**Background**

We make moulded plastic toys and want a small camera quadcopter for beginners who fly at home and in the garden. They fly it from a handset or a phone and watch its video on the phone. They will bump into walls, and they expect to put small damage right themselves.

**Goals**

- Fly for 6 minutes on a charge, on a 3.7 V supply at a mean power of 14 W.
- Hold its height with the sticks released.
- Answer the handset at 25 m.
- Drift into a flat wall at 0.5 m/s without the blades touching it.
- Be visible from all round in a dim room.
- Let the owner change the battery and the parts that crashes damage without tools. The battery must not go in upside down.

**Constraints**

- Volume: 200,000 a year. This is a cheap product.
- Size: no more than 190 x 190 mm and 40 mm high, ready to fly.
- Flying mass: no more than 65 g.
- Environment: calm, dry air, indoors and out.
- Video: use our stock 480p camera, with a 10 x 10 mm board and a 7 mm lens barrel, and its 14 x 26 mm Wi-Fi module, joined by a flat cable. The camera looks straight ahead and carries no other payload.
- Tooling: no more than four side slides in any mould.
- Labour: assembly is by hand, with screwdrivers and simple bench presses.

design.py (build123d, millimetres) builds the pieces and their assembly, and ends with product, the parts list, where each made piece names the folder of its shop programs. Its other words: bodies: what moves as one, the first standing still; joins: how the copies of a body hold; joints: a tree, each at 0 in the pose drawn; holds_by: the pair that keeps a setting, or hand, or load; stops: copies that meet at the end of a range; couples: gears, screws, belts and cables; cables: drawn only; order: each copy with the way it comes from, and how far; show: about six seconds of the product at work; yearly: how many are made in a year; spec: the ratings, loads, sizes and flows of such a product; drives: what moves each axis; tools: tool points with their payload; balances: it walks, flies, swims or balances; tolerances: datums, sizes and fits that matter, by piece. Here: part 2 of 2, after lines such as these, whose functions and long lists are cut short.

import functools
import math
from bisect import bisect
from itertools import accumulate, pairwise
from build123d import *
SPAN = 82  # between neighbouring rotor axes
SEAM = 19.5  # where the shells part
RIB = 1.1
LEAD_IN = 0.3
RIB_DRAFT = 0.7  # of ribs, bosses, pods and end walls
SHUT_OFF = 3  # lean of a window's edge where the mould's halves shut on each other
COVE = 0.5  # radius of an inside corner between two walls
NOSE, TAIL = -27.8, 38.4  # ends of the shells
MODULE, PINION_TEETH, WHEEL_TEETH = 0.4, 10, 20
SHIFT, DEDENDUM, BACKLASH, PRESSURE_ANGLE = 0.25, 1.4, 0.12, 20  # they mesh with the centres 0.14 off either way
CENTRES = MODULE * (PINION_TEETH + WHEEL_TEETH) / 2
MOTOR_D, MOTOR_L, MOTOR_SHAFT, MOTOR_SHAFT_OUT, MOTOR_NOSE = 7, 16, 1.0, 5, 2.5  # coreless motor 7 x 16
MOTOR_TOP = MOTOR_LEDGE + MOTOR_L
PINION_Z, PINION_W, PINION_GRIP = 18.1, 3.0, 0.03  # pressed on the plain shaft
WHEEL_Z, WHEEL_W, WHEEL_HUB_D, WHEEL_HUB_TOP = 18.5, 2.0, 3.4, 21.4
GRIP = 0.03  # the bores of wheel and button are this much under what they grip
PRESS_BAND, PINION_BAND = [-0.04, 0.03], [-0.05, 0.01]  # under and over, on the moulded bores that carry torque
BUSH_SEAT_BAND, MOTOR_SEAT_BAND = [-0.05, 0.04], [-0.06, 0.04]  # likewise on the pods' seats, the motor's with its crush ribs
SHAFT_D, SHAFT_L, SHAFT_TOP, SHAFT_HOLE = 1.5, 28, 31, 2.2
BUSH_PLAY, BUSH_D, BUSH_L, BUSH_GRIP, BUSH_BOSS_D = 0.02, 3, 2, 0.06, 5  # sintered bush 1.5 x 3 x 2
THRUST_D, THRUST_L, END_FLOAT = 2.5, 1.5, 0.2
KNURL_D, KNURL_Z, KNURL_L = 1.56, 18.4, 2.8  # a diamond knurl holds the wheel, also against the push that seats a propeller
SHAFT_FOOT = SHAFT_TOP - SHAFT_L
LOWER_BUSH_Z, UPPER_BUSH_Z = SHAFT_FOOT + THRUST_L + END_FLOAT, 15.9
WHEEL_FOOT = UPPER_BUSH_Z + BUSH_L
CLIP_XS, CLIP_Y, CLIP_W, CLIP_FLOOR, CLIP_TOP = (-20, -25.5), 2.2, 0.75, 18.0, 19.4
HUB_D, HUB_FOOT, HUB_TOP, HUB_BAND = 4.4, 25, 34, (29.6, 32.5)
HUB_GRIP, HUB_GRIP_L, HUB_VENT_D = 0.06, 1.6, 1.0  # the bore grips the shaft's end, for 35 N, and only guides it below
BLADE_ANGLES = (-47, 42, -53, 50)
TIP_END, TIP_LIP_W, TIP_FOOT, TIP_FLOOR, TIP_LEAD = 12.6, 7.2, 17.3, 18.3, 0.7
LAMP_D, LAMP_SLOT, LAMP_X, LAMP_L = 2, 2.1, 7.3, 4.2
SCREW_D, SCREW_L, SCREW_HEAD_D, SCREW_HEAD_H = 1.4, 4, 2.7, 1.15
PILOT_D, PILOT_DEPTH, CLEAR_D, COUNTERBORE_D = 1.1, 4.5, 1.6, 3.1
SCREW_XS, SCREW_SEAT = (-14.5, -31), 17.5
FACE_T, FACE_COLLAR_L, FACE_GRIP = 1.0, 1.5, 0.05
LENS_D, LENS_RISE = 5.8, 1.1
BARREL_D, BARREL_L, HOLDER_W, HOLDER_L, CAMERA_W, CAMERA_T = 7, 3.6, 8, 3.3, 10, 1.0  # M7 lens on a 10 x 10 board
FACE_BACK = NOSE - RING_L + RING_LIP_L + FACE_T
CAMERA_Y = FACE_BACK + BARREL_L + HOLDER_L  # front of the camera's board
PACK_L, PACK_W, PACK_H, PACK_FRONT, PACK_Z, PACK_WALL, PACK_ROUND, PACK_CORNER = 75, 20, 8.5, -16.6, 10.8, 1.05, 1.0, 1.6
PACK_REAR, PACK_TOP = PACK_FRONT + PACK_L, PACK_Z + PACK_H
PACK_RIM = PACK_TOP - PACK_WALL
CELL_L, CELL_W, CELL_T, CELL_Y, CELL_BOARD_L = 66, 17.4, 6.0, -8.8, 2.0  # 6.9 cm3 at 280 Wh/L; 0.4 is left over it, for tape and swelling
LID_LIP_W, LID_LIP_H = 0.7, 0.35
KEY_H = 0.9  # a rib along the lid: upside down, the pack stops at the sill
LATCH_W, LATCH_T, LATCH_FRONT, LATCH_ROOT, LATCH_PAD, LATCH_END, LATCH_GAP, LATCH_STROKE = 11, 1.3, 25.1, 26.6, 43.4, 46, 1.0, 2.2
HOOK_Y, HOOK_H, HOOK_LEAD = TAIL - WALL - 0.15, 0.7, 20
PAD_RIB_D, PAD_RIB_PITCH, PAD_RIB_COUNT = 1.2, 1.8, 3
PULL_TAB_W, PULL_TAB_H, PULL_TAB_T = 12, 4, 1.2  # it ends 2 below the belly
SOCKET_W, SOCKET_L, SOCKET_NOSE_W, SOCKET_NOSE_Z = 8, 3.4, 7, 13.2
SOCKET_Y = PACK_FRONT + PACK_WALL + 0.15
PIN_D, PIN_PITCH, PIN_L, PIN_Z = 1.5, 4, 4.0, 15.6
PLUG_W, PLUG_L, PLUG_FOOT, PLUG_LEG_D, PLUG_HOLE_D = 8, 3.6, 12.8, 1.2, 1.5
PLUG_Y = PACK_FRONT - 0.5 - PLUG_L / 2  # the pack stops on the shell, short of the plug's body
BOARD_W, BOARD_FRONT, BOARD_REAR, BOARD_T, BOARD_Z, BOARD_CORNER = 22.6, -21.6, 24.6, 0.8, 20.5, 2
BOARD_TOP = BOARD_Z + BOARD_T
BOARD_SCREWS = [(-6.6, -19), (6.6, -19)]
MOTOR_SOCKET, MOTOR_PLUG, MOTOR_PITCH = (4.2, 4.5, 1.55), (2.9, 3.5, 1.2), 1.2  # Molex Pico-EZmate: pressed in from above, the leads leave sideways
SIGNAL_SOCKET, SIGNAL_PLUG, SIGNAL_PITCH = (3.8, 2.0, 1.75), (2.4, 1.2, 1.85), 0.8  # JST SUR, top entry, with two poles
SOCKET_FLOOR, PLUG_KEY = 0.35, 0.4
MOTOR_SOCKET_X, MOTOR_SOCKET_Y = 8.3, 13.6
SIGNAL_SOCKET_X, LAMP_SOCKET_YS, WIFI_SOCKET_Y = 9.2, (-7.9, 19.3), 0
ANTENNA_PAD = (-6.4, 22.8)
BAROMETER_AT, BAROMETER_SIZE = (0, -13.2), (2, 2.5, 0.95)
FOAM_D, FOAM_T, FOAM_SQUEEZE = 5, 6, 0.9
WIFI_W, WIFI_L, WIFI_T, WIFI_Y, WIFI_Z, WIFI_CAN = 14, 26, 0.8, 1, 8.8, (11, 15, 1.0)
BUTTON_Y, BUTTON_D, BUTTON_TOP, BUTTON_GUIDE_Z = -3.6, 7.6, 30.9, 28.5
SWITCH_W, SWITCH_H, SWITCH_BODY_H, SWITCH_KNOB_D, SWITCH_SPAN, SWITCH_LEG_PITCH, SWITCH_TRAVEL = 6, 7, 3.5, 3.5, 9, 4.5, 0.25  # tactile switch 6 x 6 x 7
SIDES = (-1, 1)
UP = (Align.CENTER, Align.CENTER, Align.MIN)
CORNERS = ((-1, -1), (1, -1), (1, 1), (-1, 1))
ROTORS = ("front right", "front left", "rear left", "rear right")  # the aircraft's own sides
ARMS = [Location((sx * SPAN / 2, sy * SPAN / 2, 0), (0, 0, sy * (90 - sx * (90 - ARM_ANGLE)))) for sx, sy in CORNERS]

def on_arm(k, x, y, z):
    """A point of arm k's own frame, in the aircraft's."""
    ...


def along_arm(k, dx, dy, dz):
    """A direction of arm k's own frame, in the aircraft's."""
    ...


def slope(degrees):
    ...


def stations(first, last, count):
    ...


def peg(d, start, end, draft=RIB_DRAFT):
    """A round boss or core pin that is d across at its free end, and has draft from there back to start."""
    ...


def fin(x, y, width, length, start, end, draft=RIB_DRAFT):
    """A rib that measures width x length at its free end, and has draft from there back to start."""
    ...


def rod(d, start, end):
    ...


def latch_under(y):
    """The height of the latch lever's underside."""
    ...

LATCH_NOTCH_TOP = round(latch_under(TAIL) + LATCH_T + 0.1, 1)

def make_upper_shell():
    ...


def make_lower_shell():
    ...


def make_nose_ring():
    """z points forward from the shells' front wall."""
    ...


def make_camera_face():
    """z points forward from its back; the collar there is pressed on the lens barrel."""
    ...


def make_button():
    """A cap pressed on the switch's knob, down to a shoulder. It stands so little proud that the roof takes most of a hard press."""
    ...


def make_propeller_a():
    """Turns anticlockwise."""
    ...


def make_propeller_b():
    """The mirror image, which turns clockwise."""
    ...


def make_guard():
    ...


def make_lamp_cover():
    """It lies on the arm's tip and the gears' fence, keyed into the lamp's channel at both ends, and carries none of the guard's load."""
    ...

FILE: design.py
def gear_outline(teeth, shift):
    """Involute teeth, one of them on +x; the gears share the backlash as they do the teeth."""
    thinner = BACKLASH * teeth / (PINION_TEETH + WHEEL_TEETH)
    pitch, alpha = MODULE * teeth / 2, math.radians(PRESSURE_ANGLE)
    base, tip, root = pitch * math.cos(alpha), pitch + MODULE * (1 + shift), pitch - MODULE * (DEDENDUM - shift)
    involute = lambda angle: math.tan(angle) - angle
    half = lambda r: (MODULE * (math.pi / 2 + 2 * shift * math.tan(alpha)) - thinner) / (2 * pitch) + involute(alpha) - involute(math.acos(min(base / r, 1)))
    polar = lambda r, angle: (r * math.cos(angle), r * math.sin(angle))
    radii, step = stations(max(base, root), tip, 5), 2 * math.pi / teeth
    with BuildSketch() as outline:
        with BuildLine():
            for at in (k * step for k in range(teeth)):
                for side in (-1, 1):
                    Spline(*[polar(r, at + side * half(r)) for r in radii])
                    if root < base:
                        Line(polar(root, at + side * half(base)), polar(base, at + side * half(base)))
                ThreePointArc(polar(tip, at - half(tip)), polar(tip, at), polar(tip, at + half(tip)))
                ThreePointArc(polar(root, at + half(radii[0])), polar(root, at + step / 2), polar(root, at + step - half(radii[0])))
        make_face()
    return outline.sketch


def make_pinion():
    with BuildPart() as pinion:
        extrude(gear_outline(PINION_TEETH, SHIFT), amount=PINION_W)
        add(rod(MOTOR_SHAFT - PINION_GRIP, 0, PINION_W), mode=Mode.SUBTRACT)
        chamfer(pinion.faces().sort_by(Axis.Z)[0].inner_wires()[0].edges(), 0.15)
    return pinion.part


def make_wheel():
    """z = 0 is the foot of its hub, on the upper bush."""
    under, top = WHEEL_Z - WHEEL_FOOT, WHEEL_HUB_TOP - WHEEL_FOOT
    with BuildPart() as wheel:
        extrude(gear_outline(WHEEL_TEETH, -SHIFT).moved(Pos(Z=under)), amount=WHEEL_W)
        add([peg(BUSH_D - 0.2, under + 0.5, 0), peg(WHEEL_HUB_D, under + 0.5, top)])
        add(rod(SHAFT_D - GRIP, 0, top), mode=Mode.SUBTRACT)
        chamfer(wheel.faces().sort_by(Axis.Z)[0].inner_wires()[0].edges(), 0.15)
    return wheel.part


def pack_outline(inset, z):
    """The battery case in plan; its front corners lead it into the bay."""
    with BuildSketch(Plane.XY.offset(z)) as outline:
        with Locations((0, PACK_FRONT + PACK_L / 2)):
            RectangleRounded(PACK_W - 2 * inset, PACK_L - 2 * inset, max(PACK_CORNER - inset, 0.3))
    return outline.sketch


def pack_room(wall=PACK_WALL):
    """The room in the tray, coved in all its corners."""
    with BuildPart() as room:
        with BuildSketch(Plane.XY.offset(PACK_RIM)):
            with Locations((0, PACK_FRONT + PACK_L / 2)):
                Rectangle(PACK_W - 2 * wall, PACK_L - 2 * wall)
        extrude(amount=PACK_Z + wall - PACK_RIM, taper=RIB_DRAFT)
        fillet(room.edges() - room.edges().group_by(Axis.Z)[-1], COVE + PACK_WALL - wall)
    return room.part


def socket_notch(reach=PACK_FRONT - 1):
    return fin(0, (reach + PACK_FRONT + PACK_WALL + 0.3) / 2, SOCKET_NOSE_W + 0.2, PACK_FRONT + PACK_WALL + 0.3 - reach, PACK_TOP, SOCKET_NOSE_Z - 0.1, SHUT_OFF)


def make_battery_tray():
    """Closed all round the cell. A finger hooks the tab under its rear wall while the thumb presses the latch."""
    with BuildPart() as tray:
        loft([pack_outline(slope(RIB_DRAFT) * (PACK_RIM - PACK_Z), PACK_Z), pack_outline(0, PACK_RIM)])
        fillet(tray.edges().group_by(Axis.Z)[0], PACK_ROUND)
        add(fin(0, PACK_REAR - PULL_TAB_T / 2 - 0.2, PULL_TAB_W, PULL_TAB_T, PACK_Z + 0.7, PACK_Z - PULL_TAB_H))
        fillet(tray.edges().group_by(Axis.Z)[0], 0.4)
        add([pack_room(), socket_notch()], mode=Mode.SUBTRACT)
        add(fin(0, SOCKET_Y + SOCKET_L + PACK_WALL / 2 + 0.05, SOCKET_W, PACK_WALL, PACK_Z + 0.5, PIN_Z - 0.6))  # takes the plug's push
    return tray.part


def latch():
    """The lever springs up from its root; 2.7 N on its ribbed pad free the hook, which sinks 0.3 more before the lever's end meets the lid."""
    top = lambda y: latch_under(y) + LATCH_T
    crest = LATCH_NOTCH_TOP + HOOK_H
    ramp = HOOK_Y - 0.5 - (crest - top(HOOK_Y)) / slope(HOOK_LEAD)
    with BuildPart() as lever:
        with BuildSketch(Plane.YZ) as side:
            Polygon((LATCH_FRONT, PACK_TOP - 0.2), (LATCH_ROOT, PACK_TOP - 0.2), (LATCH_ROOT, latch_under(LATCH_ROOT)), (LATCH_END, latch_under(LATCH_END)), (LATCH_END, top(LATCH_END)),
                    (HOOK_Y, top(HOOK_Y)), (HOOK_Y, crest), (HOOK_Y - 0.5, crest), (ramp, top(ramp)), (LATCH_FRONT + 0.05, top(LATCH_FRONT)), align=None)
            fillet(side.vertices().sort_by_distance((LATCH_ROOT, latch_under(LATCH_ROOT)))[0], 0.5)
            fillet(side.vertices().sort_by_distance((LATCH_FRONT, top(LATCH_FRONT)))[0], 1.2)
            with Locations(*[(y := LATCH_END - PAD_RIB_D / 2 - 0.1 - n * PAD_RIB_PITCH, top(y) - 0.05) for n in range(PAD_RIB_COUNT)]):
                Circle(PAD_RIB_D / 2)
        extrude(amount=LATCH_W / 2, both=True)
    return lever.part


def make_battery_lid():
    # Cemented to the tray's rim
    with BuildPart() as lid:
        extrude(pack_outline(0, PACK_RIM), amount=PACK_WALL)
        chamfer(lid.edges().group_by(Axis.Z)[-1], LEAD_IN)
        extrude(pack_outline(PACK_WALL + 0.06, PACK_RIM) - pack_outline(PACK_WALL + 0.06 + LID_LIP_W, PACK_RIM), amount=-LID_LIP_H)  # locates it in the tray
        add(fin(0, (PACK_FRONT + LATCH_FRONT) / 2 + 0.5, RIB, LATCH_FRONT - PACK_FRONT, PACK_TOP - 0.2, PACK_TOP + KEY_H))
        add(latch())
    return lid.part


def make_flight_board():
    """Underside on z = 0."""
    with BuildPart() as board:
        with BuildSketch():
            with Locations((0, (BOARD_FRONT + BOARD_REAR) / 2)):
                RectangleRounded(BOARD_W, BOARD_REAR - BOARD_FRONT, BOARD_CORNER)
            with Locations(*BOARD_SCREWS):
                Circle(CLEAR_D / 2, mode=Mode.SUBTRACT)
            with Locations((-PIN_PITCH / 2, PLUG_Y), (PIN_PITCH / 2, PLUG_Y)):
                Circle(PLUG_HOLE_D / 2, mode=Mode.SUBTRACT)
        extrude(amount=BOARD_T)
    return board.part


def make_barometer_foam():
    """Drawn as cut; between the sensor and the roof's pad it is squeezed by 30%. It is glued at its rim only, clear of the sensor's port."""
    with BuildPart() as foam:
        Cylinder(FOAM_D / 2, FOAM_T, align=UP)
    return foam.part


# Bought parts


def make_motor_can():
    with BuildPart() as can:
        add(rod(MOTOR_D, -MOTOR_L, 0))
        fillet(can.edges().group_by(Axis.Z)[-1], 0.4)
        add(rod(MOTOR_NOSE, 0, 0.5))
        add([rod(MOTOR_D - 1, -MOTOR_L, 0.4 - MOTOR_L), rod(MOTOR_SHAFT + 0.06, 2 - MOTOR_L, 0.5)], mode=Mode.SUBTRACT)
    return can.part


def make_motor_shaft():
    with BuildPart() as shaft:
        add(rod(MOTOR_SHAFT, 3 - MOTOR_L, MOTOR_SHAFT_OUT))
        chamfer(shaft.edges().group_by(Axis.Z)[-1], 0.1)
    return shaft.part


def make_rotor_shaft():
    with BuildPart() as shaft:
        add(rod(SHAFT_D, 0, SHAFT_L))
        chamfer(shaft.edges().filter_by(GeomType.CIRCLE), 0.2)
        with BuildSketch(Plane.XZ):  # the knurl, drawn plain over its crests
            foot, top = KNURL_Z - SHAFT_FOOT, KNURL_Z + KNURL_L - SHAFT_FOOT
            Polygon((0, foot), (KNURL_D / 2, foot), (KNURL_D / 2, top - LEAD_IN), (SHAFT_D / 2, top), (0, top), align=None)
        revolve(axis=Axis.Z)
    return shaft.part


def sleeve(bore, d, length):
    with BuildPart() as ring:
        add(rod(d, 0, length))
        add(rod(bore, 0, length), mode=Mode.SUBTRACT)
        chamfer(ring.edges().filter_by(GeomType.CIRCLE), 0.1)
    return ring.part


def make_bush():
    return sleeve(SHAFT_D + BUSH_PLAY, BUSH_D, BUSH_L)


def make_thrust_collar():
    return sleeve(SHAFT_D - 0.01, THRUST_D, THRUST_L)


def make_screw():
    with BuildPart() as screw:
        with BuildSketch(Plane.XZ):
            Polygon((0, -SCREW_L), (0.15, -SCREW_L), (SCREW_D / 2, 1.1 - SCREW_L), (SCREW_D / 2, 0), (SCREW_HEAD_D / 2, 0), (SCREW_HEAD_D / 2, 0.65), (0.95, SCREW_HEAD_H), (0, SCREW_HEAD_H), align=None)
        revolve(axis=Axis.Z)
        with BuildSketch(Plane.XY.offset(SCREW_HEAD_H)):
            Rectangle(1.5, 0.35)
            Rectangle(0.35, 1.5)
        extrude(amount=-0.6, mode=Mode.SUBTRACT)
    return screw.part


def make_lamp():
    """It shines along +z."""
    with BuildPart() as lamp:
        add(rod(LAMP_D, 0, LAMP_L))
        fillet(lamp.edges().group_by(Axis.Z)[-1], 0.9)
    return lamp.part


def make_camera():
    """z points forward from the lens barrel's shoulder."""
    with BuildPart() as camera:
        add([rod(BARREL_D, -BARREL_L, 0), rod(LENS_D, 0, FACE_T / 2)])
        with Locations((0, 0, -BARREL_L - HOLDER_L)):
            Box(HOLDER_W, HOLDER_W, HOLDER_L, align=UP)
        with Locations((0, 0, -BARREL_L - HOLDER_L - CAMERA_T)):
            Box(CAMERA_W, CAMERA_W, CAMERA_T, align=UP)
    return camera.part


def make_camera_lens():
    with BuildPart() as lens:
        with BuildSketch(Plane.XZ):
            with BuildLine():
                Polyline((0, LENS_RISE), (0, FACE_T / 2), (LENS_D / 2, FACE_T / 2), (LENS_D / 2, FACE_T / 2 + 0.15))
                TangentArc((0, LENS_RISE), (LENS_D / 2, FACE_T / 2 + 0.15), tangent=(1, 0))
            make_face()
        revolve(axis=Axis.Z)
    return lens.part


def make_wifi_board():
    with BuildPart() as board:
        with BuildSketch():
            RectangleRounded(WIFI_W, WIFI_L, 1)
        extrude(amount=WIFI_T)
        with Locations((0, 1.5 - WIFI_L / 2, WIFI_T)):  # the flat cable's connector
            Box(8, 3, 0.9, align=UP)
    return board.part


def make_wifi_shield():
    with BuildPart() as can:
        with Locations((-1, 2, WIFI_T)):
            Box(*WIFI_CAN, align=UP)
        chamfer(can.edges().group_by(Axis.Z)[-1], 0.2)
    return can.part


def make_cell():
    with BuildPart() as cell:
        Box(CELL_W, CELL_L, CELL_T, align=(Align.CENTER, Align.MIN, Align.MIN))
        fillet(cell.edges().filter_by(Axis.Y), 2)
        fillet(cell.edges().group_by(Axis.Y)[-1], COVE)  # the pouch's fold
    return cell.part


def make_cell_board():
    with BuildPart() as board:
        with Locations((0, 0, 0.5)):
            Box(CELL_W - 1.5, CELL_BOARD_L, CELL_T - 1, align=(Align.CENTER, Align.MAX, Align.MIN))
    return board.part


def make_battery_socket():
    """Its origin is the middle of the pack's front face, on the floor."""
    floor, front = PACK_Z + PACK_WALL, SOCKET_Y - PACK_FRONT
    with BuildPart() as socket:
        with Locations((0, front, floor)):
            Box(SOCKET_W, SOCKET_L, PACK_RIM - LID_LIP_H - floor - 0.05, align=(Align.CENTER, Align.MIN, Align.MIN))
        chamfer(socket.edges().group_by(Axis.Z)[0].sort_by(Axis.Y)[0], COVE)
        with Locations((0, 0, SOCKET_NOSE_Z)):
            Box(SOCKET_NOSE_W, front, PACK_RIM - LID_LIP_H - SOCKET_NOSE_Z - 0.05, align=(Align.CENTER, Align.MIN, Align.MIN))
            Box(SOCKET_NOSE_W, PACK_WALL, PACK_RIM - SOCKET_NOSE_Z - 0.05, align=(Align.CENTER, Align.MIN, Align.MIN))
        with BuildSketch(Plane.XZ):
            with Locations((-PIN_PITCH / 2, PIN_Z), (PIN_PITCH / 2, PIN_Z)):
                Circle(PIN_D / 2 + 0.01)
        extrude(amount=-PIN_L, mode=Mode.SUBTRACT)
        chamfer(socket.edges().filter_by(GeomType.CIRCLE).group_by(Axis.Y)[0], LEAD_IN)
    return socket.part


def make_battery_plug():
    """A right-angle plug that hangs under the flight board."""
    with BuildPart() as plug:
        with Locations((0, 0, PLUG_FOOT)):
            Box(PLUG_W, PLUG_L, BOARD_Z - PLUG_FOOT, align=UP)
        with Locations((-PIN_PITCH / 2, 0), (PIN_PITCH / 2, 0)):
            add(rod(PLUG_LEG_D, BOARD_Z, BOARD_TOP + 0.8))
        with BuildSketch(Plane.XZ):
            with Locations((-PIN_PITCH / 2, PIN_Z), (PIN_PITCH / 2, PIN_Z)):
                Circle(PIN_D / 2)
        extrude(amount=-PLUG_L / 2 - PIN_L)
        chamfer(plug.edges().group_by(Axis.Y)[-1], 0.3)
    return plug.part


def keyed_block(size, more=0.0):
    """A lead's plug, with two corners cut off so that it goes in one way only. Its poles lie along y."""
    with BuildPart() as block:
        with BuildSketch(Plane.XY.offset(SOCKET_FLOOR)) as plan:
            Rectangle(size[1] + more, size[0] + more)
            chamfer(plan.vertices().group_by(Axis.X)[0], PLUG_KEY)
        extrude(amount=size[2])
    return block.part


def board_socket(size, plug):
    # The contacts and solder tabs are left out
    with BuildPart() as socket:
        Box(size[1], size[0], size[2], align=UP)
        add(keyed_block(plug, -0.02), mode=Mode.SUBTRACT)
    return socket.part


def four_poles(size):
    return (size[0] + 2 * SIGNAL_PITCH, *size[1:])


def make_motor_socket():
    with BuildPart() as socket:
        add(board_socket(MOTOR_SOCKET, MOTOR_PLUG))
        with Locations((0, 0, SOCKET_FLOOR + 0.15)):  # the leads' way out
            Box(MOTOR_SOCKET[1], MOTOR_PITCH + MOTOR_WIRE_D + 0.1, MOTOR_SOCKET[2], align=(Align.MIN, Align.CENTER, Align.MIN), mode=Mode.SUBTRACT)
    return socket.part


def make_motor_plug():
    return keyed_block(MOTOR_PLUG)


def make_lamp_socket():
    return board_socket(SIGNAL_SOCKET, SIGNAL_PLUG)


def make_lamp_plug():
    return keyed_block(SIGNAL_PLUG)


def make_wifi_socket():
    return board_socket(four_poles(SIGNAL_SOCKET), four_poles(SIGNAL_PLUG))


def make_wifi_plug():
    return keyed_block(four_poles(SIGNAL_PLUG))


def make_barometer():
    with BuildPart() as sensor:
        Box(*BAROMETER_SIZE, align=UP)
    return sensor.part


def make_switch_body():
    with BuildPart() as body:
        Box(SWITCH_W, SWITCH_W, SWITCH_BODY_H, align=UP)
        with GridLocations(0, SWITCH_LEG_PITCH, 1, 2):
            Box(SWITCH_SPAN, 0.7, 0.3, align=UP)
        add(rod(SWITCH_KNOB_D + 0.2, SWITCH_BODY_H - 0.8 - SWITCH_TRAVEL, SWITCH_BODY_H), mode=Mode.SUBTRACT)
    return body.part


def make_switch_knob():
    with BuildPart() as knob:
        add(rod(SWITCH_KNOB_D, SWITCH_BODY_H - 0.8, SWITCH_H))
        chamfer(knob.edges().group_by(Axis.Z)[-1], 0.15)
    return knob.part


MOTOR_WIRE_D, CELL_WIRE_D, ANTENNA_D, SIGNAL_WIRE_D = 0.8, 1.5, 0.5, 0.4  # AWG 28, AWG 22, solid wire, AWG 32
MOTOR_SOCKETS = [(sx * MOTOR_SOCKET_X, sy * MOTOR_SOCKET_Y) for sx, sy in CORNERS]
LAMP_SOCKETS = [(sx * SIGNAL_SOCKET_X, LAMP_SOCKET_YS[sy > 0]) for sx, sy in CORNERS]
WIFI_SOCKET = (SIGNAL_SOCKET_X, WIFI_SOCKET_Y)
SIGNAL_PLUG_TOP = BOARD_TOP + SOCKET_FLOOR + SIGNAL_PLUG[2]


def on_board(x, y):
    """A connector's place on the flight board, facing the nearer edge."""
    return Location((x, y, BOARD_TOP), (0, 0, 0 if x > 0 else 180))


def cable(d, finish, points):
    """A lead within the airframe, through (point, direction) pairs."""
    return {"d": d, "finish": finish, "through": [["airframe", [round(v, 2) for v in at], list(way)] for at, way in points]}


def in_arm(k, side, way):
    """A lead's way along arm k, given in the arm's frame on its +y side."""
    return [(on_arm(k, x, side * y, z), along_arm(k, dx, side * dy, dz)) for (x, y, z), (dx, dy, dz) in way]


def motor_lead(k, side):
    (sx, sy), (x, y) = CORNERS[k], MOTOR_SOCKETS[k]
    y, z = y + sx * side * MOTOR_PITCH / 2, BOARD_TOP + SOCKET_FLOOR + MOTOR_PLUG[2] / 2
    finish = LEAD_COLOURS[k % 2][side < 0]  # plus on pin 1
    return cable(MOTOR_WIRE_D, finish, [*in_arm(k, side, MOTOR_WAY + MOTOR_WAY_IN[sx * sy * side > 0]), ((sx * BOARD_W / 2, y, z), (-sx, -sy * 0.3, 0.1)), ((x + sx * MOTOR_PLUG[1] / 2, y, z), (-sx, 0, 0))])


def lamp_lead(k, side):
    (sx, sy), (x, y) = CORNERS[k], LAMP_SOCKETS[k]
    way = [((sx * x, y, z), (sx * dx, dy, dz)) for (x, y, z), (dx, dy, dz) in LAMP_WAY_IN[sy, sx * sy * side]]
    end = (x, y + sx * side * SIGNAL_PITCH / 2, SIGNAL_PLUG_TOP)
    return cable(SIGNAL_WIRE_D, ("black pvc", "red pvc")[side > 0], [*in_arm(k, side, LAMP_WAY), *way, (end, (0, 0, -1))])


def wifi_lead(n, finish):
    """Through the gap in the bay's rails, up beside the pack, and over into the plug."""
    y = WIFI_SOCKET_Y + (1.5 - n) * SIGNAL_PITCH
    return cable(SIGNAL_WIRE_D, finish, [((WIFI_W / 2 - 1, y, WIFI_Z + WIFI_T), (1, 0, 0.5)), ((8.6, y, 10.1), (1, 0, 0.15)), ((11.3, y, 13), (0.25, 0, 1)), ((12.2, y, 21), (0, 0, 1)),
                                         ((10.6, y, SIGNAL_PLUG_TOP + 1.4), (-1, 0, 0)), ((SIGNAL_SOCKET_X, y, SIGNAL_PLUG_TOP), (0, 0, -1))])


# A lamp's lead lies outside the gears' fence, and then under the motor's lead: beside the screw sockets and in the clips.
LAMP_WAY = [((LAMP_X, 0.3, 19.1), (-1, 0.2, -0.2)), ((5.75, 1.25, 18.7), (-0.3, 1, 0)), ((4.2, 4.1, 18.9), (-1, 1, 0)), ((2.45, 5.27, 18.9), (-1, 0.47, 0)), ((-1.0, 5.9, 18.9), (-1, 0.05, 0)), ((-6, 5.3, 18.6), (-1, -0.2, 0)),
            ((-11, 3.8, 18.5), (-1, -0.35, -0.05)), ((SCREW_XS[0], 2.95, 18.2), (-1, -0.1, 0)), *[((x, CLIP_Y, CLIP_FLOOR + 0.2), (-1, 0, 0)) for x in CLIP_XS], ((SCREW_XS[1], 2.95, 18.3), (-1, 0, 0.1))]
MOTOR_WAY = [((-CENTRES, 1.0, 1.8), (-0.7, -0.3, -0.7)), ((-9.2, 0.42, 0.8), (-1, 0, 0)), ((-10, 0.42, 1.8), (0, 0, 1)), ((-10, 0.42, 16.4), (0, 0, 1)), ((-11.3, 1.6, 18.6), (-1, 0.9, 0.4)),
             ((SCREW_XS[0], 3.15, 18.85), (-1, 0, 0)), *[((x, CLIP_Y, CLIP_FLOOR + 0.8), (-1, 0, 0)) for x in CLIP_XS], ((SCREW_XS[1], 3.15, 19.0), (-1, 0, 0.2))]
# From the arm's root to the board, for the lead that lies nearer the body's middle and for the other
MOTOR_WAY_IN = ([], [((-35, 1.6, 20.2), (-1, -0.4, 0.4))])
LAMP_WAY_IN = {(-1, -1): [((13.2, -13.4, 19.6), (-0.5, 0.7, 0.4)), ((12.0, -10.6, 23.2), (-0.3, 0.5, 1)), ((10.3, -8.0, 25.2), (-1, 0.5, 0))],
               (-1, 1): [((12.5, -19.7, 20.0), (-0.6, 0.5, 0.7)), ((10.8, -14.5, 23.9), (-0.1, 1, 0.3)), ((9.6, -9.8, 25.0), (-0.3, 1, 0))],
               (1, -1): [((12.4, 16.6, 20.6), (-0.7, 0, 1)), ((10.5, 18.2, 25.0), (-1, 0.6, 0.1))],
               (1, 1): [((12.3, 20.4, 20.4), (-0.7, -0.3, 1)), ((10.3, 19.8, 24.7), (-1, 0, 0.1))]}
# Each antenna is a quarter wave, 31 long. The radio's stands 8 above the cell; the Wi-Fi module's starts ahead of the cell and climbs the nose's cheek.
RADIO_ANTENNA = [((*ANTENNA_PAD, BOARD_TOP), (0, 0, 1)), ((-6.0, 22.2, 25.4), (0.3, -0.2, 1)), ((-2.6, 20.9, 27.6), (1, 0, 0)), ((2.4, 21.1, 27.6), (1, 0.2, 0)), ((5, 25.4, 27.1), (0, 1, -0.15)), ((4.4, 37.0, 24.4), (-0.1, 1, -0.35))]
WIFI_ANTENNA = [((-5, WIFI_Y - WIFI_L / 2 + 0.6, WIFI_Z + WIFI_T), (0, -1, 0.6)), ((-6.0, -14.6, 9.9), (-0.8, -1, 0)), ((-8.6, -16.0, 10.4), (-1, -0.7, 0.4)), ((-10.4, -20.5, 14), (-0.2, -0.7, 1)),
                ((-10.4, -23.4, 20), (0.1, -0.1, 1)), ((-8.2, -23.2, 24.6), (0.7, 0.2, 1)), ((-3.2, -20.8, 27.5), (1, 0.3, 0.25))]
LEAD_COLOURS = (("blue pvc", "red pvc"), ("black pvc", "white pvc"))  # clockwise and anticlockwise motors; each turns against its rotor
AT_ROTOR = [Location((sx * SPAN / 2, sy * SPAN / 2, 0), (0, 0, angle)) for (sx, sy), angle in zip(CORNERS, BLADE_ANGLES)]
FORWARD = (90, 0, 0)
BODY_SCREWS = [f"Screw-{n}" for n in range(1, 9)]
FOUR = (1, 2, 3, 4)
SOCKETS = [*(f"{kind} socket-{n}" for kind in ("Motor", "Lamp") for n in FOUR), "Wi-Fi socket-1"]
PLUGS = [name.replace("socket", "plug") for name in SOCKETS]
PROPELLERS = ("Propeller A-1", "Propeller B-1", "Propeller A-2", "Propeller B-2")
MOTOR = "coreless motor 7 x 16, shaft 1, 3.7 V, 46000 rpm, leads 70"  # two of each hand, under one name
CAMERA = "camera module 480p, 3.3 V, M7 lens, flat cable"
WIFI = "Wi-Fi video module 2.4 GHz, 3.7 V 0.2 A, 14 x 26"
CELL = "lithium polymer pouch cell 601766, 3.7 V, 520 mAh, 25 C (40 C for 10 s), with protection board and thermistor"
SWITCH = "tactile switch 6 x 6 x 7, surface mount, 1.6 N"

if __name__ == "__main__":
    propeller_a, propeller_b, guard, cover, lamp = make_propeller_a(), make_propeller_b(), make_guard(), make_lamp_cover(), make_lamp()
    can, motor_shaft, pinion, wheel, shaft = make_motor_can(), make_motor_shaft(), make_pinion(), make_wheel(), make_rotor_shaft()
    bush, collar, screw = make_bush(), make_thrust_collar(), make_screw()
    motor_socket, motor_plug, lamp_socket, lamp_plug = make_motor_socket(), make_motor_plug(), make_lamp_socket(), make_lamp_plug()
    assembly = Compound(children=[
        Location((0, 0, 0)) * make_lower_shell(),  # Lower shell-1
        Location((0, 0, 0)) * make_upper_shell(),  # Upper shell-1
        Location((0, NOSE, SEAM), FORWARD) * make_nose_ring(),  # Nose ring-1
        Location((0, FACE_BACK, SEAM), FORWARD) * make_camera_face(),  # Camera face-1
        Location((0, FACE_BACK, SEAM), FORWARD) * make_camera(),  # Camera-1
        Location((0, FACE_BACK, SEAM), FORWARD) * make_camera_lens(),  # Camera lens-1
        Location((0, WIFI_Y, WIFI_Z)) * make_wifi_board(),  # Wi-Fi board-1
        Location((0, WIFI_Y, WIFI_Z)) * make_wifi_shield(),  # Wi-Fi shield-1
        Location((0, 0, BOARD_Z)) * make_flight_board(),  # Flight board-1
        Location((0, PLUG_Y, 0)) * make_battery_plug(),  # Battery plug-1
        *[on_board(*at) * motor_socket for at in MOTOR_SOCKETS],  # Motor socket
        *[on_board(*at) * motor_plug for at in MOTOR_SOCKETS],  # Motor plug
        *[on_board(*at) * lamp_socket for at in LAMP_SOCKETS],  # Lamp socket
        *[on_board(*at) * lamp_plug for at in LAMP_SOCKETS],  # Lamp plug
        on_board(*WIFI_SOCKET) * make_wifi_socket(),  # Wi-Fi socket-1
        on_board(*WIFI_SOCKET) * make_wifi_plug(),  # Wi-Fi plug-1
        Location((*BAROMETER_AT, BOARD_TOP)) * make_barometer(),  # Barometer-1
        Location((*BAROMETER_AT, BOARD_TOP)) * make_barometer_foam(),  # Barometer foam-1
        Location((0, BUTTON_Y, BOARD_TOP)) * make_switch_body(),  # Power switch-1
        Location((0, BUTTON_Y, BOARD_TOP)) * make_switch_knob(),  # Switch knob-1
        Location((0, BUTTON_Y, 0)) * make_button(),  # Button-1

        Location((0, 0, 0)) * make_battery_tray(),  # Battery tray-1
        Location((0, 0, 0)) * make_battery_lid(),  # Battery lid-1
        Location((0, CELL_Y, PACK_Z + PACK_WALL)) * make_cell(),  # Cell-1
        Location((0, CELL_Y, PACK_Z + PACK_WALL)) * make_cell_board(),  # Cell protection-1
        Location((0, PACK_FRONT, 0)) * make_battery_socket(),  # Battery socket-1
        *[arm * Pos(-CENTRES, 0, MOTOR_TOP) * can for arm in ARMS],  # Motor can
        *[arm * Pos(-CENTRES, 0, MOTOR_TOP) * motor_shaft for arm in ARMS],  # Motor shaft
        *[arm * Pos(-CENTRES, 0, PINION_Z) * pinion for arm in ARMS],  # Pinion
        *[arm * Location((0, 0, WHEEL_FOOT), (0, 0, 180 / WHEEL_TEETH)) * wheel for arm in ARMS],  # Wheel
        *[arm * Pos(0, 0, SHAFT_FOOT) * shaft for arm in ARMS],  # Rotor shaft
        *[arm * Pos(0, 0, SHAFT_FOOT) * collar for arm in ARMS],  # Thrust collar
        *[arm * Pos(0, 0, z) * bush for z in (LOWER_BUSH_Z, UPPER_BUSH_Z) for arm in ARMS],  # Bush
        *[place * propeller_a for place in AT_ROTOR[0::2]],  # Propeller A
        *[place * propeller_b for place in AT_ROTOR[1::2]],  # Propeller B
        *[arm * guard for arm in ARMS],  # Guard
        *[arm * cover for arm in ARMS],  # Lamp cover
        *[arm * Location((LAMP_X, 0, TIP_FLOOR + LAMP_D / 2), (0, 90, 0)) * lamp for arm in ARMS],  # Lamp
        *[arm * Location((x, 0, SCREW_SEAT), (180, 0, 0)) * screw for x in SCREW_XS for arm in ARMS],  # Screw
        *[Pos(x, y, BOARD_TOP) * screw for x, y in BOARD_SCREWS],  # Screw
    ])

product = {
    "name": "Palm-sized camera quadcopter",
    "yearly": 200000,
    "pieces": {
        "Lower shell": {"folder": "lower_shell", "material": "ABS", "finish": "#2b2b2d plastic"},
        "Upper shell": {"folder": "upper_shell", "material": "ABS", "finish": "#2b2b2d plastic"},
        "Nose ring": {"folder": "nose_ring", "material": "ABS", "finish": "chrome"},
        "Camera face": {"folder": "camera_face", "material": "PC", "finish": "#0a0a0c plastic"},
        "Button": {"folder": "button", "material": "ABS", "finish": "#d4d4d4 plastic"},
        "Propeller A": {"folder": "propeller_a", "material": "PP", "finish": "white plastic"},
        "Propeller B": {"folder": "propeller_b", "material": "PP", "finish": "white plastic"},
        "Guard": {"folder": "guard", "material": "ABS", "finish": "white plastic"},
        "Lamp cover": {"folder": "lamp_cover", "material": "PC", "finish": "clear"},
        "Pinion": {"folder": "pinion", "material": "acetal (POM)", "finish": "white plastic"},
        "Wheel": {"folder": "wheel", "material": "PA6", "finish": "#e8e2d0 plastic"},
        "Battery tray": {"folder": "battery_tray", "material": "ABS", "finish": "#2b2b2d plastic"},
        "Battery lid": {"folder": "battery_lid", "material": "ABS", "finish": "#2b2b2d plastic"},
        "Flight board": {"folder": "flight_board", "material": "FR4", "finish": "green"},
        "Barometer foam": {"folder": "barometer_foam", "material": "foam", "finish": "dark grey foam"},
        "Motor can": {"bought": MOTOR, "material": "steel, nickel plated", "finish": "nickel", "grams": 2.5},
        "Motor shaft": {"bought": MOTOR, "material": "stainless steel", "finish": "steel", "grams": 0.15},
        "Rotor shaft": {"bought": "ground gear shaft 1.5 h6 x 28, knurled, hardened stainless steel", "material": "stainless steel 420, hardened and ground", "finish": "steel", "grams": 0.38},
        "Thrust collar": {"bought": "press-on shaft collar 1.5 x 2.5 x 1.5", "material": "brass, nickel plated", "finish": "nickel", "grams": 0.04},
        "Bush": {"bought": "sintered bronze bush 1.5 x 3 x 2", "material": "sintered bronze SINT-A50, oil-soaked", "finish": "bronze", "grams": 0.07},
        "Camera": {"bought": CAMERA, "material": "plastic holder on a circuit board", "finish": "black plastic", "grams": 0.7},
        "Camera lens": {"bought": CAMERA, "material": "glass", "finish": "#34507c plastic", "grams": 0.03},
        "Wi-Fi board": {"bought": WIFI, "material": "circuit board", "finish": "#1d4f91 plastic", "grams": 1.2},
        "Wi-Fi shield": {"bought": WIFI, "material": "tinned steel", "finish": "steel", "grams": 0.4},
        "Cell": {"bought": CELL, "material": "foil pouch, lithium polymer", "finish": "silver foil", "grams": 13.5},
        "Cell protection": {"bought": CELL, "material": "circuit board under polyimide tape", "finish": "yellow tape", "grams": 0.3},
        "Battery socket": {"bought": "battery socket, 2 poles 1.5, pitch 4, 15 A", "material": "plated brass in nylon", "finish": "black plastic", "grams": 0.3},
        "Battery plug": {"bought": "right-angle battery plug for boards, 2 pins 1.5, pitch 4, 15 A", "material": "plated brass in nylon", "finish": "black plastic", "grams": 0.35},
        "Motor socket": {"bought": "board socket Pico-EZmate, 2 poles, pitch 1.2, 3 A", "material": "plated bronze in LCP", "finish": "black plastic", "grams": 0.03},
        "Motor plug": {"bought": "crimp plug Pico-EZmate, 2 poles, pitch 1.2, 3 A", "material": "plated bronze in nylon", "finish": "white plastic", "grams": 0.02},
        "Lamp socket": {"bought": "board socket SUR, 2 poles, pitch 0.8, 0.5 A", "material": "plated brass in nylon", "finish": "white plastic", "grams": 0.02},
        "Lamp plug": {"bought": "cable plug SUR, 2 poles, pitch 0.8, 0.5 A", "material": "plated bronze in nylon", "finish": "white plastic", "grams": 0.01},
        "Wi-Fi socket": {"bought": "board socket SUR, 4 poles, pitch 0.8, 0.5 A", "material": "plated brass in nylon", "finish": "white plastic", "grams": 0.03},
        "Wi-Fi plug": {"bought": "cable plug SUR, 4 poles, pitch 0.8, 0.5 A", "material": "plated bronze in nylon", "finish": "white plastic", "grams": 0.015},
        "Barometer": {"bought": "pressure sensor BMP280, 3 V", "material": "steel lid on laminate", "finish": "steel", "grams": 0.01},
        "Power switch": {"bought": SWITCH, "material": "pa6", "finish": "black plastic", "grams": 0.25},
        "Switch knob": {"bought": SWITCH, "material": "pom", "finish": "grey plastic", "grams": 0.06},
        "Lamp": {"bought": "LED 2 mm on leads, 2 V 20 mA", "material": "epoxy", "finish": "clear", "grams": 0.03},
        "Screw": {"bought": "TAPPING 1.4x4"},
    },
    "bodies": {
        "airframe": ["Lower shell-1"],
        **{f"{name} rotor": [f"Rotor shaft-{n}", f"Wheel-{n}", f"Thrust collar-{n}", prop] for n, name, prop in zip(FOUR, ROTORS, PROPELLERS)},
        **{f"{name} motor": [f"Motor shaft-{n}", f"Pinion-{n}"] for n, name in zip(FOUR, ROTORS)},
        "button": ["Button-1", "Switch knob-1"],
    },
    "joins": [
        *[[f"Motor can-{n}", "Lower shell-1", "press"] for n in FOUR],
        *[[f"Bush-{n}", "Lower shell-1", "press"] for n in range(1, 9)],
        *[[f"Thrust collar-{n}", f"Rotor shaft-{n}", "press"] for n in FOUR],
        *[[f"Pinion-{n}", f"Motor shaft-{n}", "press"] for n in FOUR],
        *[[f"Wheel-{n}", f"Rotor shaft-{n}", "press"] for n in FOUR],
        *[[prop, f"Rotor shaft-{n}", "press"] for n, prop in zip(FOUR, PROPELLERS)],
        *[[f"Guard-{n}", "Lower shell-1", "snap"] for n in FOUR],
        ["Wi-Fi board-1", "Lower shell-1", "glue"],
        ["Battery plug-1", "Flight board-1", "solder"],
        *[[socket, "Flight board-1", "solder"] for socket in SOCKETS],
        *[[plug, socket, "press"] for plug, socket in zip(PLUGS, SOCKETS)],
        ["Barometer-1", "Flight board-1", "solder"],
        ["Power switch-1", "Flight board-1", "solder"],
        ["Barometer foam-1", "Flight board-1", "glue"],
        ["Button-1", "Switch knob-1", "press"],
        ["Camera face-1", "Camera-1", "press"],
        ["Camera lens-1", "Camera-1", "glue"],
        ["Wi-Fi shield-1", "Wi-Fi board-1", "solder"],
        ["Cell protection-1", "Cell-1", "solder"],  # the cell's tabs are spot welded
        ["Cell-1", "Battery tray-1", "glue"],  # thin foam tape
        ["Battery lid-1", "Battery tray-1", "glue"],  # ABS cement, cured in a bench press
        ["Battery lid-1", "Upper shell-1", "snap"],
    ],
    "joints": [
        *[{"name": f"{name} rotor", "type": "hinge", "on": "airframe", "moves": f"{name} rotor", "at": on_arm(k, 0, 0, HUB_FOOT), "axis": [0, 0, 1]} for k, name in enumerate(ROTORS)],
        *[{"name": f"{name} motor", "type": "hinge", "on": "airframe", "moves": f"{name} motor", "at": on_arm(k, -CENTRES, 0, MOTOR_TOP), "axis": [0, 0, 1]} for k, name in enumerate(ROTORS)],
        # The switch's own dome returns the button
        {"name": "button", "type": "slide", "on": "airframe", "moves": "button", "at": [0, BUTTON_Y, BUTTON_TOP], "axis": [0, 0, -1], "range": [0, SWITCH_TRAVEL], "holds_by": ["Switch knob-1", "Power switch-1"]},
    ],
    "stops": [
        {"joint": "button", "at": SWITCH_TRAVEL, "between": ["Switch knob-1", "Power switch-1"]},
    ],
    "couples": [{"follows": f"{name} motor", "drive": f"{name} rotor", "ratio": -WHEEL_TEETH / PINION_TEETH, "between": [f"Pinion-{n}", f"Wheel-{n}"]} for n, name in zip(FOUR, ROTORS)],
    # 0.77 mN m at 1.1 A, through 20 : 10 at 90%, is 1.4 mN m at the rotor; at the controller's limit of 3 A it gives 4.
    # A rotor hovers at 13000 rpm with 15 g and 0.8 A, and at 3.7 V reaches 16200 rpm with 23 g and 1.2 A.
    "drives": [{"joint": f"{name} rotor", "by": [f"Motor can-{n}", f"Motor shaft-{n}"], "rated": 0.0014, "peak": 0.004, "speed": 97000, "brake": False} for n, name in zip(FOUR, ROTORS)],
    "tools": [{"on": "Camera-1", "at": [0, FACE_BACK - LENS_RISE, SEAM], "payload_kg": 0}],
    "balances": True,
    # Rail VBAT: the cell, 3.7 V, 5 A at full throttle and 12.3 A with all four motors at their peak. The cell gives 13 A, and 20 A for 10 s; its protection
    # board opens on a short. The socket and the plug J1 bear 15 A, and so for that time do the cell's short AWG 22 leads.
    #   Motors, 1.2 A each, 3 A at the peak: plugs J2 to J5, all with plus on pin 1, low-side MOSFETs Q1 to Q4 with flyback diodes,
    #   and shunts R21 to R24, which amplifiers U6 to U9 bring to four analogue inputs at 0.5 V an ampere.
    #   The controller holds each motor to 3 A, and stops all four when one draws over 2 A for 0.2 s: a blocked rotor takes 2 J, which warms its motor by 2 K.
    #   Lamps, 12 mA each: resistors and MOSFET Q5, plugs J8 to J11.
    #   Wi-Fi module, 0.2 A: high-side switch Q6, plug J6; it feeds the camera through the flat cable.
    # Rail +3V0: regulator U5, 0.2 A, for the controller, the radio with its wire antenna, the inertial sensor and the barometer.
    #   Amplifiers U6 to U9, 1 mA: high-side switch Q7, which is off while the controller sleeps.
    # The power switch SW1 wakes the controller or stops it, and with it all four gates. There are no brakes or encoders.
    "cables": [
        *[lead(k, side) for lead in (motor_lead, lamp_lead) for k in range(4) for side in SIDES],
        *[wifi_lead(n, colour) for n, colour in enumerate(("red pvc", "black pvc", "yellow pvc", "white pvc"))],
        cable(0.2, "#c8862a plastic", [((0, CAMERA_Y + CAMERA_T, 16), (0, 0.6, -1)), ((0, -21.4, 12), (0, 0.4, -1)), ((0, -17.5, 10), (0, 1, 0)), ((0, WIFI_Y - WIFI_L / 2, 10), (0, 1, 0))]),  # camera's flat cable
        *[cable(ANTENNA_D, "grey pvc", way) for way in (RADIO_ANTENNA, WIFI_ANTENNA)],
        *[cable(CELL_WIRE_D, colour, [((side * 6.8, CELL_Y - CELL_BOARD_L, PIN_Z), (-side * 0.4, -1, 0)), ((side * SOCKET_W / 2, SOCKET_Y + SOCKET_L / 2, PIN_Z), (-side, -0.4, 0))])
          for side, colour in zip(SIDES, ("red silicone", "black silicone"))],  # cell to socket
    ],
    "order": [
        {"put": ["Lower shell-1"]},
        {"put": [f"Bush-{n}" for n in FOUR], "from": [0, 0, -1], "travel": 10},
        {"put": [f"Bush-{n + 4}" for n in FOUR], "from": [0, 0, 1], "travel": 10},
        {"put": [f"Lamp-{n}" for n in FOUR], "from": [0, 0, 1], "travel": 6},  # their leads are pressed into the channels while the arms are empty
        {"put": [f"Lamp cover-{n}" for n in FOUR], "from": [0, 0, 1], "travel": 6},
        {"put": ["Wi-Fi board-1", "Wi-Fi shield-1"], "from": [0, 0, 1], "travel": 20},
        *[step for n in FOUR for step in (
            {"group": f"motor {n}", "steps": [{"put": [f"Motor can-{n}", f"Motor shaft-{n}"]}, {"put": [f"Pinion-{n}"], "from": [0, 0, 1], "travel": 8}]},
            {"put": [f"@motor {n}"], "from": [0, 0, 1], "travel": 25},
            {"group": f"rotor shaft {n}", "steps": [{"put": [f"Rotor shaft-{n}"]}, {"put": [f"Wheel-{n}"], "from": [0, 0, 1], "travel": 16}]},
            {"put": [f"@rotor shaft {n}"], "from": [0, 0, 1], "travel": 22})],
        {"put": [f"Thrust collar-{n}" for n in FOUR], "from": [0, 0, -1], "travel": 8},  # flush with the shaft's end, which sets the float
        {"group": "nose", "steps": [{"put": ["Nose ring-1"]}, {"put": ["Camera face-1"], "from": [0, 1, 0], "travel": 10}, {"put": ["Camera-1", "Camera lens-1"], "from": [0, 1, 0], "travel": 10}]},
        {"put": ["@nose"], "from": [0, 0, 1], "travel": 25},
        {"group": "board", "steps": [{"put": ["Flight board-1"]}, {"put": ["Barometer-1", *SOCKETS], "from": [0, 0, 1], "travel": 5}, {"put": ["Power switch-1", "Switch knob-1"], "from": [0, 0, 1], "travel": 5},
                                     {"put": ["Battery plug-1"], "from": [0, 0, -1], "travel": 5}]},
        {"put": ["@board"], "from": [0, 0, 1], "travel": 20},
        {"put": ["Screw-9", "Screw-10"], "from": [0, 0, 1], "travel": 12},
        {"put": PLUGS, "from": [0, 0, 1], "travel": 10},
        {"put": ["Barometer foam-1", "Button-1"], "from": [0, 0, 1], "travel": 10},
        {"put": ["Upper shell-1"], "from": [0, 0, 1], "travel": 18},
        {"put": BODY_SCREWS, "from": [0, 0, -1], "travel": 25},
        {"put": list(PROPELLERS), "from": [0, 0, 1], "travel": 10},
        *[{"put": [f"Guard-{k + 1}"], "from": along_arm(k, 1, 0, 0), "travel": 12} for k in range(4)],
        {"group": "battery", "steps": [{"put": ["Battery tray-1"]}, {"put": ["Battery socket-1"], "from": [0, 0, 1], "travel": 10}, {"put": ["Cell-1", "Cell protection-1"], "from": [0, 0, 1], "travel": 10},
                                       {"put": ["Battery lid-1"], "from": [0, 0, 1], "travel": 5}]},
        {"put": ["@battery"], "from": [0, 1, 0], "travel": 77},
    ],
    "show": [
        {"move": {"button": SWITCH_TRAVEL}, "seconds": 0.4},
        {"move": {"button": 0}, "light": True, "seconds": 0.4},
        {"move": {f"{name} rotor": (-1) ** k * 720 for k, name in enumerate(ROTORS)}, "seconds": 2},
        {"move": {f"{name} rotor": (2880, -2160)[k % 2] for k, name in enumerate(ROTORS)}, "seconds": 3.2, "steady": True},
    ],
    "tolerances": {
        "Lower shell": {"features": [
            *[{"at": on_arm(k, 0, 0, z + BUSH_L / 2), "size": BUSH_SEAT_BAND} for z in (LOWER_BUSH_Z, UPPER_BUSH_Z) for k in range(4)],
            *[{"at": on_arm(k, -CENTRES, 0, MOTOR_TOP - MOTOR_L / 2), "size": MOTOR_SEAT_BAND} for k in range(4)],
        ]},
        "Pinion": {"features": [{"at": [0, 0, PINION_W / 2], "size": PINION_BAND}]},
        "Wheel": {"features": [{"at": [0, 0, WHEEL_W], "size": PRESS_BAND}]},
        **{f"Propeller {hand}": {"features": [{"at": [0, 0, SHAFT_TOP - HUB_GRIP_L / 2], "size": PRESS_BAND}]} for hand in "AB"},
    },
    "spec": {"size": [169, 162, HUB_TOP], "grams": 60, "volts": 3.7, "watts": 14, "run_hours": 0.1},
}
